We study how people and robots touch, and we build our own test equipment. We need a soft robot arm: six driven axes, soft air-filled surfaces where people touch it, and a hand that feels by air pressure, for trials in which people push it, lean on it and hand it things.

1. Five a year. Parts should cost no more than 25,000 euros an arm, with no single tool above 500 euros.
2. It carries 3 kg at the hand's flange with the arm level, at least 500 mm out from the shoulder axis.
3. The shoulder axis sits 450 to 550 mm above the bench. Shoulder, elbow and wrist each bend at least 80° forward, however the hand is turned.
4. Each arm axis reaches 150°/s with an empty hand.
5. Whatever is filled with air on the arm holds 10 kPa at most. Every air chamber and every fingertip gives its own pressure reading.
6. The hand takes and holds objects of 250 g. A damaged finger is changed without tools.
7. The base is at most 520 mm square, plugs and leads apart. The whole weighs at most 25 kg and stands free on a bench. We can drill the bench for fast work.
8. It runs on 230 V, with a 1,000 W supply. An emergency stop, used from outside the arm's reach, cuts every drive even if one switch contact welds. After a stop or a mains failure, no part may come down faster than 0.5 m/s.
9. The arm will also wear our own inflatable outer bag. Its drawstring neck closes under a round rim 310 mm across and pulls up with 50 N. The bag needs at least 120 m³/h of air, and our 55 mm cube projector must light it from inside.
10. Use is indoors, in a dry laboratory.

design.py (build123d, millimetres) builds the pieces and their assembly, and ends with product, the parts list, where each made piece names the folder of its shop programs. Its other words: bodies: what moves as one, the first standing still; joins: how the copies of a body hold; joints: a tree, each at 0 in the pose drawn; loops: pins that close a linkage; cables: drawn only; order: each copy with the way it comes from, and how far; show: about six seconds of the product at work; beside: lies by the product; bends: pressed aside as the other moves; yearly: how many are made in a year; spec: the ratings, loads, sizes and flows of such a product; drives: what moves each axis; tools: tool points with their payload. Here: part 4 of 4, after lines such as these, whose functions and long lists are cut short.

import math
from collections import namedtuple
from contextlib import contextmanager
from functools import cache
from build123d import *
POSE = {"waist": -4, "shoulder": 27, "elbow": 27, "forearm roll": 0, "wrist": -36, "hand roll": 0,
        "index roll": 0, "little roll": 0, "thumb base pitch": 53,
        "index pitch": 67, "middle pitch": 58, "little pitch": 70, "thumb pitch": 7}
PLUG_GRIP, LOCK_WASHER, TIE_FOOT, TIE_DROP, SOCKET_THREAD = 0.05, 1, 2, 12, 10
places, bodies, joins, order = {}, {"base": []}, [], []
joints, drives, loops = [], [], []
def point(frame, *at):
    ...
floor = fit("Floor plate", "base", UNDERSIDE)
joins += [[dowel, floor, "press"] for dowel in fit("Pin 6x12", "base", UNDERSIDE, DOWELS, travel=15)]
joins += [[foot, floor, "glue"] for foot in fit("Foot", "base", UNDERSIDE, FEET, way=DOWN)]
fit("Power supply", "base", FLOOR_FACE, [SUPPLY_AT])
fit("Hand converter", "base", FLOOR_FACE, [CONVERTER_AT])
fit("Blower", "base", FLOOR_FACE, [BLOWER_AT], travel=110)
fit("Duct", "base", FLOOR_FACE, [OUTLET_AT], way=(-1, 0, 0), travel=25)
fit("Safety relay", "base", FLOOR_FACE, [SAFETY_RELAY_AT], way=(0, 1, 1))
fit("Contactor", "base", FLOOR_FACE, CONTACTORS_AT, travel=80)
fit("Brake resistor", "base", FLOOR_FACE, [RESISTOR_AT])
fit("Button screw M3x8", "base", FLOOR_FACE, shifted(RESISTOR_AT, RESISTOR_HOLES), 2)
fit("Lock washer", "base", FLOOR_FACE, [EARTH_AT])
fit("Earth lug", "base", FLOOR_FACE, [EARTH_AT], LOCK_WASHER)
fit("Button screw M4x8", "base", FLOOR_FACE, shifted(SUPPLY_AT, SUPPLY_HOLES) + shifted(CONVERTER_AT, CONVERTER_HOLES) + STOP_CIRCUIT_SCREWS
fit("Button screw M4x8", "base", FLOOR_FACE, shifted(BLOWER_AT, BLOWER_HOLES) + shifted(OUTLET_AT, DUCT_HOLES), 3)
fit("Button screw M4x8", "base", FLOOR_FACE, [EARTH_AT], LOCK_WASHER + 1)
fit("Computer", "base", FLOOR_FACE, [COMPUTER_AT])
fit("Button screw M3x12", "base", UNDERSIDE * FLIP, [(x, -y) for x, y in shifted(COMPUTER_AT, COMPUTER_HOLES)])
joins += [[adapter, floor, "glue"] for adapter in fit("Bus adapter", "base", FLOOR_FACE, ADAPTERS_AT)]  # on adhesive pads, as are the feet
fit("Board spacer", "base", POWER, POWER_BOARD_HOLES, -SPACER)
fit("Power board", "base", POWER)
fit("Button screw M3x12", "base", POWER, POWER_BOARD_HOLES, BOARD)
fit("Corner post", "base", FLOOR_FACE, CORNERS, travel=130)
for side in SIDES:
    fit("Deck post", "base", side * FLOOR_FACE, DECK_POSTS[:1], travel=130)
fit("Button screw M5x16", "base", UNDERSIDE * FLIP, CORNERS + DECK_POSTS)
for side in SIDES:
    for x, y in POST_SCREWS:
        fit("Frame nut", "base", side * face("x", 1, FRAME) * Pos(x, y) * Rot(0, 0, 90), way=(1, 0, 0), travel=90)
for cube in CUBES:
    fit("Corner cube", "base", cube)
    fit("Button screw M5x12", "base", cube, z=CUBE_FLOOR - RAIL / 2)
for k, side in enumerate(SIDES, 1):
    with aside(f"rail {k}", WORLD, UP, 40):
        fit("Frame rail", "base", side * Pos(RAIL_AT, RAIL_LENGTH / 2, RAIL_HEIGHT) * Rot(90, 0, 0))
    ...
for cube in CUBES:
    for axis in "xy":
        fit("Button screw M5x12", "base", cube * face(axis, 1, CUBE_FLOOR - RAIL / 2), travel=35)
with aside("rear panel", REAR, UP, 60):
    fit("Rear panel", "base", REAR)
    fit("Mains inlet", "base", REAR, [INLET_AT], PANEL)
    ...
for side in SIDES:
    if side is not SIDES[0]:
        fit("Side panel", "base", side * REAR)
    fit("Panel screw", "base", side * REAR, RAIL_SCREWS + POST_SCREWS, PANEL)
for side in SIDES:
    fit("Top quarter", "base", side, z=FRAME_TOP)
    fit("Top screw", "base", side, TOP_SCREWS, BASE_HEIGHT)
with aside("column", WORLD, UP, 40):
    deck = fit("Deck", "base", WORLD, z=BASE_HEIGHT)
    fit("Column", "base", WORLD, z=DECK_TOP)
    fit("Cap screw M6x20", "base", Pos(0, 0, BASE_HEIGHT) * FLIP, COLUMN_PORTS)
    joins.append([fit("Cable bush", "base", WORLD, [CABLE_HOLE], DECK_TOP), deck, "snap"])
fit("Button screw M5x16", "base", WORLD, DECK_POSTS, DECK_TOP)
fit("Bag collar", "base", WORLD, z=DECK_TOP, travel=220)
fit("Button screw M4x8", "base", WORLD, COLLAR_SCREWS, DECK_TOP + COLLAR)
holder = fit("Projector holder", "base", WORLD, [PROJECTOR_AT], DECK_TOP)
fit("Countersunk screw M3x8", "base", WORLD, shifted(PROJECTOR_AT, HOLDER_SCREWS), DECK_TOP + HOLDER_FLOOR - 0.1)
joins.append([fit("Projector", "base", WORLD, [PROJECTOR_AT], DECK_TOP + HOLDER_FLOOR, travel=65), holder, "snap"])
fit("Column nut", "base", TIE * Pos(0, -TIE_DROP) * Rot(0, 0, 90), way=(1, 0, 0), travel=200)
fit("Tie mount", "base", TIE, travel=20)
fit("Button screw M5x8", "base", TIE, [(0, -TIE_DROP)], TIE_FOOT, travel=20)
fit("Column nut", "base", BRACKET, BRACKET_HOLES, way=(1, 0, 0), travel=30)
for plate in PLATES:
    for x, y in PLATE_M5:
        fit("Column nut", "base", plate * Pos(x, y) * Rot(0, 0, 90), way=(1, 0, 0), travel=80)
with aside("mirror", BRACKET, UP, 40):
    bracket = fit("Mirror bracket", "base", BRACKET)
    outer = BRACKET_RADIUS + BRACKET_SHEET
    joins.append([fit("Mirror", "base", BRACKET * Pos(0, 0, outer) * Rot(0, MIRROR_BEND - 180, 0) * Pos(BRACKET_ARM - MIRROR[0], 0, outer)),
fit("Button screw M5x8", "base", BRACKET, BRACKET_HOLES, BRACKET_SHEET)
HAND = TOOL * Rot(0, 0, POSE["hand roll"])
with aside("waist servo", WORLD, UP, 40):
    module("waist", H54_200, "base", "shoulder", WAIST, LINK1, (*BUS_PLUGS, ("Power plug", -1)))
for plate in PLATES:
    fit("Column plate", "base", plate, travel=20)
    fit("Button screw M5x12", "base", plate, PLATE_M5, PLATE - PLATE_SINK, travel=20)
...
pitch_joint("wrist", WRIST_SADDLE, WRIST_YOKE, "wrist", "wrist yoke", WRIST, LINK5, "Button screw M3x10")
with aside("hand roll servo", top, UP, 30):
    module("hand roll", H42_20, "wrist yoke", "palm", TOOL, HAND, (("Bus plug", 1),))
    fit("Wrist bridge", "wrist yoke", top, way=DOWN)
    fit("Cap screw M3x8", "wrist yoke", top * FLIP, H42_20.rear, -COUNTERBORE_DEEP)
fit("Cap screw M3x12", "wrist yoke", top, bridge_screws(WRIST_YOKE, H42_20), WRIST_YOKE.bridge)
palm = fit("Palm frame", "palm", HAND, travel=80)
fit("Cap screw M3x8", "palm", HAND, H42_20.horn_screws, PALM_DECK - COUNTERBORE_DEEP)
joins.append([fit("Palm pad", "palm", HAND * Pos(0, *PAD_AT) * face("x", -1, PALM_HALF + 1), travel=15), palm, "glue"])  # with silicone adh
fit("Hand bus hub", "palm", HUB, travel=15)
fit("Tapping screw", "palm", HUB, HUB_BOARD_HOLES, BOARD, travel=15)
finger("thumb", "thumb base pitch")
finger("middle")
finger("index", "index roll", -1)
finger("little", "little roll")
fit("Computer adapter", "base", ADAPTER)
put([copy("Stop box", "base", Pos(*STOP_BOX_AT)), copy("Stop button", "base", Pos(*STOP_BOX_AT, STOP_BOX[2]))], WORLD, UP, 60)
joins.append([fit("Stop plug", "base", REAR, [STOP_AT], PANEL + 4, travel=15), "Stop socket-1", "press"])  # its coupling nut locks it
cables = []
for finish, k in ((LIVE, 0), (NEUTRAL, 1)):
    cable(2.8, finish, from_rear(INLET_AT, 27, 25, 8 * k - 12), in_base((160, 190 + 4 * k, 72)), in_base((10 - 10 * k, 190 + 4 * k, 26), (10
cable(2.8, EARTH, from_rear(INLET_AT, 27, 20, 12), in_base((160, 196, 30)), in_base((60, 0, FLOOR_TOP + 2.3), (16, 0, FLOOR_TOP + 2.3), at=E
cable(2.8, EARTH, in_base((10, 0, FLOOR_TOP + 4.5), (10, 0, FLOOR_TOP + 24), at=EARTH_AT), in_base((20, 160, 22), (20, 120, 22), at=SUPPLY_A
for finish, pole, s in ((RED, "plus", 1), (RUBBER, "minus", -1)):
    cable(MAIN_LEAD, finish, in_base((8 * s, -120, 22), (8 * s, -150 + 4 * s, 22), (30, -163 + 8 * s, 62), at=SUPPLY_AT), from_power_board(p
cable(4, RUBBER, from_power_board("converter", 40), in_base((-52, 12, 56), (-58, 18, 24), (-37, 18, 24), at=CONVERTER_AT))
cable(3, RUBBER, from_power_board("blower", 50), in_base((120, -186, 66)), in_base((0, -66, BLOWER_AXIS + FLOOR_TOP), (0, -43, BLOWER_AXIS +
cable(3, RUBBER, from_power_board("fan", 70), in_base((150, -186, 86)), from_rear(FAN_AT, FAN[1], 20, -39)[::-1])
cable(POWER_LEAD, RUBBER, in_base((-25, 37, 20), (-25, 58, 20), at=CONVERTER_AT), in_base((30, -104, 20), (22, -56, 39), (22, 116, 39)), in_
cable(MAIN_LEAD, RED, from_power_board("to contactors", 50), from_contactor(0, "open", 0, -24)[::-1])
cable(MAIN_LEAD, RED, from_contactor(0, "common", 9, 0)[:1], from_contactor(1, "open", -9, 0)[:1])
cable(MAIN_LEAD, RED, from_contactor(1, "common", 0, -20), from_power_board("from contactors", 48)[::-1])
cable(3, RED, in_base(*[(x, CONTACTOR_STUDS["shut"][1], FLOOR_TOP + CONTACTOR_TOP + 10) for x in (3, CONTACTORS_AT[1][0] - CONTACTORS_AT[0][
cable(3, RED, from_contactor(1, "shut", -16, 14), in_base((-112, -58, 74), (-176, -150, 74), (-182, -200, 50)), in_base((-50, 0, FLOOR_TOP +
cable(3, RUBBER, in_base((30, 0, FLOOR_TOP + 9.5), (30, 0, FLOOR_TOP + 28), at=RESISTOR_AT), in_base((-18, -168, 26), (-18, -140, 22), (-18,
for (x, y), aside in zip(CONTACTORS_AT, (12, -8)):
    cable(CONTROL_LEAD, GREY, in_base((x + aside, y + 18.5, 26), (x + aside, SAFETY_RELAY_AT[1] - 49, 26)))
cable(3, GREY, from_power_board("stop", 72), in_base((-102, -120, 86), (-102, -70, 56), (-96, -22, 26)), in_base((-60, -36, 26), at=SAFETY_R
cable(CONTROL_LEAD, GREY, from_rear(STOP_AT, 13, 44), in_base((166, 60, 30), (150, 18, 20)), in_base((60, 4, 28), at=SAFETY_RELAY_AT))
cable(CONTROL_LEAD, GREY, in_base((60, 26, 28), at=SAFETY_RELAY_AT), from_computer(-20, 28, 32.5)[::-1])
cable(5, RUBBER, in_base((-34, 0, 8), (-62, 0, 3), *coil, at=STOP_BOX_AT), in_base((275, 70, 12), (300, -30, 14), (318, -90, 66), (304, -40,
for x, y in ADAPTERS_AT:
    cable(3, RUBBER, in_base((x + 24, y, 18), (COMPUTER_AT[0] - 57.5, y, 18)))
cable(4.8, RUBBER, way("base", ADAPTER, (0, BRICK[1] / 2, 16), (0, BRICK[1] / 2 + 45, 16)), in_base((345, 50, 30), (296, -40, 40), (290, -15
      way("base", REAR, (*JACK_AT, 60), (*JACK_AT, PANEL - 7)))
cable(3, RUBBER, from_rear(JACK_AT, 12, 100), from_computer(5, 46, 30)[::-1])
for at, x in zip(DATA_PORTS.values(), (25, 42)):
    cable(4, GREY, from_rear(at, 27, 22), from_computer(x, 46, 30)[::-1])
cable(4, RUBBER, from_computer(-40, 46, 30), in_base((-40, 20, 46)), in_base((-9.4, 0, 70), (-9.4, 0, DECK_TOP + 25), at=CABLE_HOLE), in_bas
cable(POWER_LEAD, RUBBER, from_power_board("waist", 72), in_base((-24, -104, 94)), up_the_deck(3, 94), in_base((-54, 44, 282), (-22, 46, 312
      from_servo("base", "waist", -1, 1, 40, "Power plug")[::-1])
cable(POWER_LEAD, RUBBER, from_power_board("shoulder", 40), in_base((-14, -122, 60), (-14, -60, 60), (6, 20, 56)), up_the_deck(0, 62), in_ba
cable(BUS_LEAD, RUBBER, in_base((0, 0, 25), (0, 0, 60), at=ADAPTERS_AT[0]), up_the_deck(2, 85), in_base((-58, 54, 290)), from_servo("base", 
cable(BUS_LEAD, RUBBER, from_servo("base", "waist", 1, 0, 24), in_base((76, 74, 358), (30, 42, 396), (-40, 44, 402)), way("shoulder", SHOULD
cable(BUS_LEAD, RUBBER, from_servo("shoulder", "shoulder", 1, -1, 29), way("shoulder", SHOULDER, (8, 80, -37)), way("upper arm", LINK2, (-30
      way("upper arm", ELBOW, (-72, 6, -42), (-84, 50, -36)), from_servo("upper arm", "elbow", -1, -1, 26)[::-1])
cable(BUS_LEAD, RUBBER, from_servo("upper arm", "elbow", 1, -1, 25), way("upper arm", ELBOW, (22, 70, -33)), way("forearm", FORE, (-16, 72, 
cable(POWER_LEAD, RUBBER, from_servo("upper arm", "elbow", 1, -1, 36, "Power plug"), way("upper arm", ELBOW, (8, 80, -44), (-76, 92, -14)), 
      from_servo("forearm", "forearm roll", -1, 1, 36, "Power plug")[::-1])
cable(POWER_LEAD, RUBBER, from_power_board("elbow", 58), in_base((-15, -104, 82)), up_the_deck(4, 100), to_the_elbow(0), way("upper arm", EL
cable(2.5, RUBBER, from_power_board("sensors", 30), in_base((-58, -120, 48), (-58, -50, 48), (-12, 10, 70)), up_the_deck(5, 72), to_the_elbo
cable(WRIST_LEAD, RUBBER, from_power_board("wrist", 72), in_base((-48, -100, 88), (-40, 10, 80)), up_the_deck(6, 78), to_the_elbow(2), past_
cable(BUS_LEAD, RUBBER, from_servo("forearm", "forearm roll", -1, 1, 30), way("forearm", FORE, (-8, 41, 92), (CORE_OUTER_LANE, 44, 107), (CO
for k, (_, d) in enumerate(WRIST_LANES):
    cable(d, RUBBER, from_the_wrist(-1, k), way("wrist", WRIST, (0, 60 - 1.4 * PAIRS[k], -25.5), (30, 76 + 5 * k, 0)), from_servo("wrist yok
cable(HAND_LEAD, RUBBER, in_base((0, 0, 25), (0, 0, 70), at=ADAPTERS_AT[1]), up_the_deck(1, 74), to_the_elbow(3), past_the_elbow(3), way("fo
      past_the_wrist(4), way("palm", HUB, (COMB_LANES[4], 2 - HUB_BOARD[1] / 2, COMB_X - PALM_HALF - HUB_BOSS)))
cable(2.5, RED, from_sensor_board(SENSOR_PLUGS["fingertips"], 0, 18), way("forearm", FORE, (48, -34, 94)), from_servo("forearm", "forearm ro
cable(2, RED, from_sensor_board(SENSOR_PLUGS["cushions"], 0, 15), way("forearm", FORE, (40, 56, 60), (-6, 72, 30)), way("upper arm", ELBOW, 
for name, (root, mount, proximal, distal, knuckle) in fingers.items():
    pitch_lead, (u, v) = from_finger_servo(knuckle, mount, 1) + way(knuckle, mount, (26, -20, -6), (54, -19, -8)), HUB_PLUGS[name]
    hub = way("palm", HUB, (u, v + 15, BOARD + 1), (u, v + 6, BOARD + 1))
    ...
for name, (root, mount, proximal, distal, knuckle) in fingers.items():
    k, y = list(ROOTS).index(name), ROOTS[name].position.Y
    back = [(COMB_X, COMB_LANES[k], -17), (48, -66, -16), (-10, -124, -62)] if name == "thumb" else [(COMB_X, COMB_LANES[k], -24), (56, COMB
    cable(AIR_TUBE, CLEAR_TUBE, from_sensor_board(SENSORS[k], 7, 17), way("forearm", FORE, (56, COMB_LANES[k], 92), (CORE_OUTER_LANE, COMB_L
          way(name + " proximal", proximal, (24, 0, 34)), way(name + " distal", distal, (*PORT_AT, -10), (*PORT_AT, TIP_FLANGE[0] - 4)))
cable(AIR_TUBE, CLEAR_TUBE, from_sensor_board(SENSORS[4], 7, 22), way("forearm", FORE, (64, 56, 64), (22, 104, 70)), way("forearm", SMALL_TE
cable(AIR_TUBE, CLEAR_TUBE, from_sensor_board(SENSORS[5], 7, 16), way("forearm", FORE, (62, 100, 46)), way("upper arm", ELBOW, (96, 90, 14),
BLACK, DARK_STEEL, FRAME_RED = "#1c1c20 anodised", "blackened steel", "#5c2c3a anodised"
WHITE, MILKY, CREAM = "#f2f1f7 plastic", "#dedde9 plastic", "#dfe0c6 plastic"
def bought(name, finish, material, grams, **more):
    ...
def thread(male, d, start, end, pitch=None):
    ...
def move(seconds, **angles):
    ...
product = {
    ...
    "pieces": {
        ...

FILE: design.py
        "Stop plug": bought("keyed 4-pin M12 plug, 24 V 4 A", "black plastic", "PA6", 15),

        "Stop socket": bought("keyed 4-pin M12 panel socket, 24 V 4 A", "chrome", "brass", 14, threads=[thread(True, 12, (0, 0, 0), (0, 0, -SOCKET_THREAD), 1)]),
        "Safety relay": bought("two-channel safety relay 24 V with 1 s stop delay, on its mounting plate", "#e2c01c plastic", "PC", 240),
        "Contactor": bought("changeover DC contactor 80 A, coil 24 V 6 W with suppressor, auxiliary contact", "black plastic", "PA6", 210),
        "Brake resistor": bought("aluminium-housed resistor 0.1 ohm 50 W", "brass", "aluminium", 30),
        "DC jack": bought("panel DC jack 5.5 x 2.5, 19 V 8 A", "chrome", "brass", 4, threads=[thread(True, 8, (0, 0, 0), (0, 0, -SOCKET_THREAD), 1)]),
        "Network port": bought("22 mm panel socket RJ45", "black plastic", "PA6", 20, threads=[thread(True, 22, (0, 0, 0), (0, 0, -SOCKET_THREAD), 1.5)]),
        "USB port": bought("22 mm panel socket USB", "black plastic", "PA6", 20, threads=[thread(True, 22, (0, 0, 0), (0, 0, -SOCKET_THREAD), 1.5)]),
        "Socket nut M8": bought("lock nut M8x1", "chrome", "brass", 1, threads=[thread(False, 8, (0, 0, 0), (0, 0, 3), 1)]),
        "Socket nut M12": bought("lock nut M12x1", "chrome", "brass", 4, threads=[thread(False, 12, (0, 0, 0), (0, 0, 4), 1)]),
        "Socket nut M22": bought("lock nut M22x1.5", "black plastic", "PA6", 2, threads=[thread(False, 22, (0, 0, 0), (0, 0, 5), 1.5)]),
        "Fan": bought("fan 80 x 25, 12 V 2 W, 65 m3/h", "black plastic", "PBT-GF30", 75),
        "Cable bush": bought("push-in cable grommet 28 x 23", "black rubber", "rubber", 3),
        "Earth lug": bought("earth ring terminal M4", "brass", "brass", 1),
        "Lock washer": bought("serrated lock washer DIN 6798 A4.3", "zinc steel", "steel", 0.3),
        "Tie mount": bought("screw-on cable tie mount M5 with its 4.8 mm tie", "black plastic", "PA6", 2),
        "Fan guard": bought("wire fan guard 80 mm, holes on 71.5", "chrome", "steel", 17),
        "Board spacer": bought("nylon spacer 3.2 x 5.5 x 6", WHITE, "PA6", 0.1),
        "Short spacer": bought("nylon spacer 3.2 x 5.5 x 4", WHITE, "PA6", 0.1),
        "Corner cube": bought("three-way corner connector, 20 series", FRAME_RED, "aluminium", 12),
        "Frame nut": bought("T-slot nut M3 with spring ball, slot 6", "zinc steel", "steel", 2, threads=[thread(False, 3, (0, 0, -0.5), (0, 0, -4.9))]),
        "Column nut": bought("T-slot nut M5 with spring ball, 10 series", "zinc steel", "steel", 4, threads=[thread(False, 5, (0, 0, -0.5), (0, 0, -6.6))]),
        "Foot": {"bought": "FOOT 20x4"},
        "Nut M3": {"bought": "ISO4032 M3"},
        "Cap screw M3x8": {"bought": "ISO4762 M3x8", "finish": DARK_STEEL},
        "Cap screw M3x10": {"bought": "ISO4762 M3x10", "finish": DARK_STEEL},
        "Cap screw M3x12": {"bought": "ISO4762 M3x12", "finish": DARK_STEEL},
        "Cap screw M3x40": {"bought": "ISO4762 M3x40", "finish": DARK_STEEL},
        "Cap screw M6x20": {"bought": "ISO4762 M6x20"},
        "Button screw M3x8": {"bought": "ISO7380 M3x8", "finish": DARK_STEEL},
        "Button screw M3x10": {"bought": "ISO7380 M3x10", "finish": DARK_STEEL},
        "Button screw M3x12": {"bought": "ISO7380 M3x12"},
        "Button screw M3x35": {"bought": "ISO7380 M3x35"},
        "Top screw": {"bought": "ISO7380 M3x10", "finish": "white paint"},
        "Panel screw": {"bought": "ISO7380 M3x8", "finish": "white paint"},
        "Button screw M4x8": {"bought": "ISO7380 M4x8"},
        "Button screw M4x12": {"bought": "ISO7380 M4x12", "finish": DARK_STEEL},
        "Button screw M5x8": {"bought": "ISO7380 M5x8", "finish": DARK_STEEL},
        "Button screw M5x12": {"bought": "ISO7380 M5x12"},
        "Button screw M5x16": {"bought": "ISO7380 M5x16"},
        "Countersunk screw M3x8": {"bought": "ISO10642 M3x8", "finish": DARK_STEEL},
        "Tapping screw": {"bought": "TAPPING 2.9x9.5"},
    },
    "bodies": bodies,
    "joins": joins,
    "joints": joints,
    "loops": loops,
    "drives": drives,
    "bends": [[skin, "Large port film-1"][::s] for skin in ("Small port film-1", "Small film-1") for s in (1, -1)],
    "tools": [{"on": "Palm frame-1", "at": point(HAND, 0, 0, 0), "payload_kg": 3}],  # the arm's rating at its flange; the fingers hold about 0.3 kg
    "cables": cables,
    "order": order,
    "beside": ["Computer adapter-1", "Stop box-1", "Stop button-1"],
    "show": [move(1.2, waist=0, shoulder=0, elbow=0, wrist=0, index_pitch=0, middle_pitch=0, little_pitch=0, thumb_pitch=0, index_roll=50, little_roll=40, thumb_base_pitch=55),
             move(1.4, shoulder=60, elbow=60, wrist=-60, hand_roll=-30, index_roll=12, little_roll=12, thumb_base_pitch=-30),
             move(0.8, index_pitch=45, middle_pitch=55, little_pitch=60, thumb_pitch=15),
             move(1.6, waist=100, shoulder=10, elbow=30, wrist=30, forearm_roll=90, hand_roll=90),
             move(1.4, **POSE)],
    "spec": {"grams": 19000, "volts": 230, "watts": 1000},
}
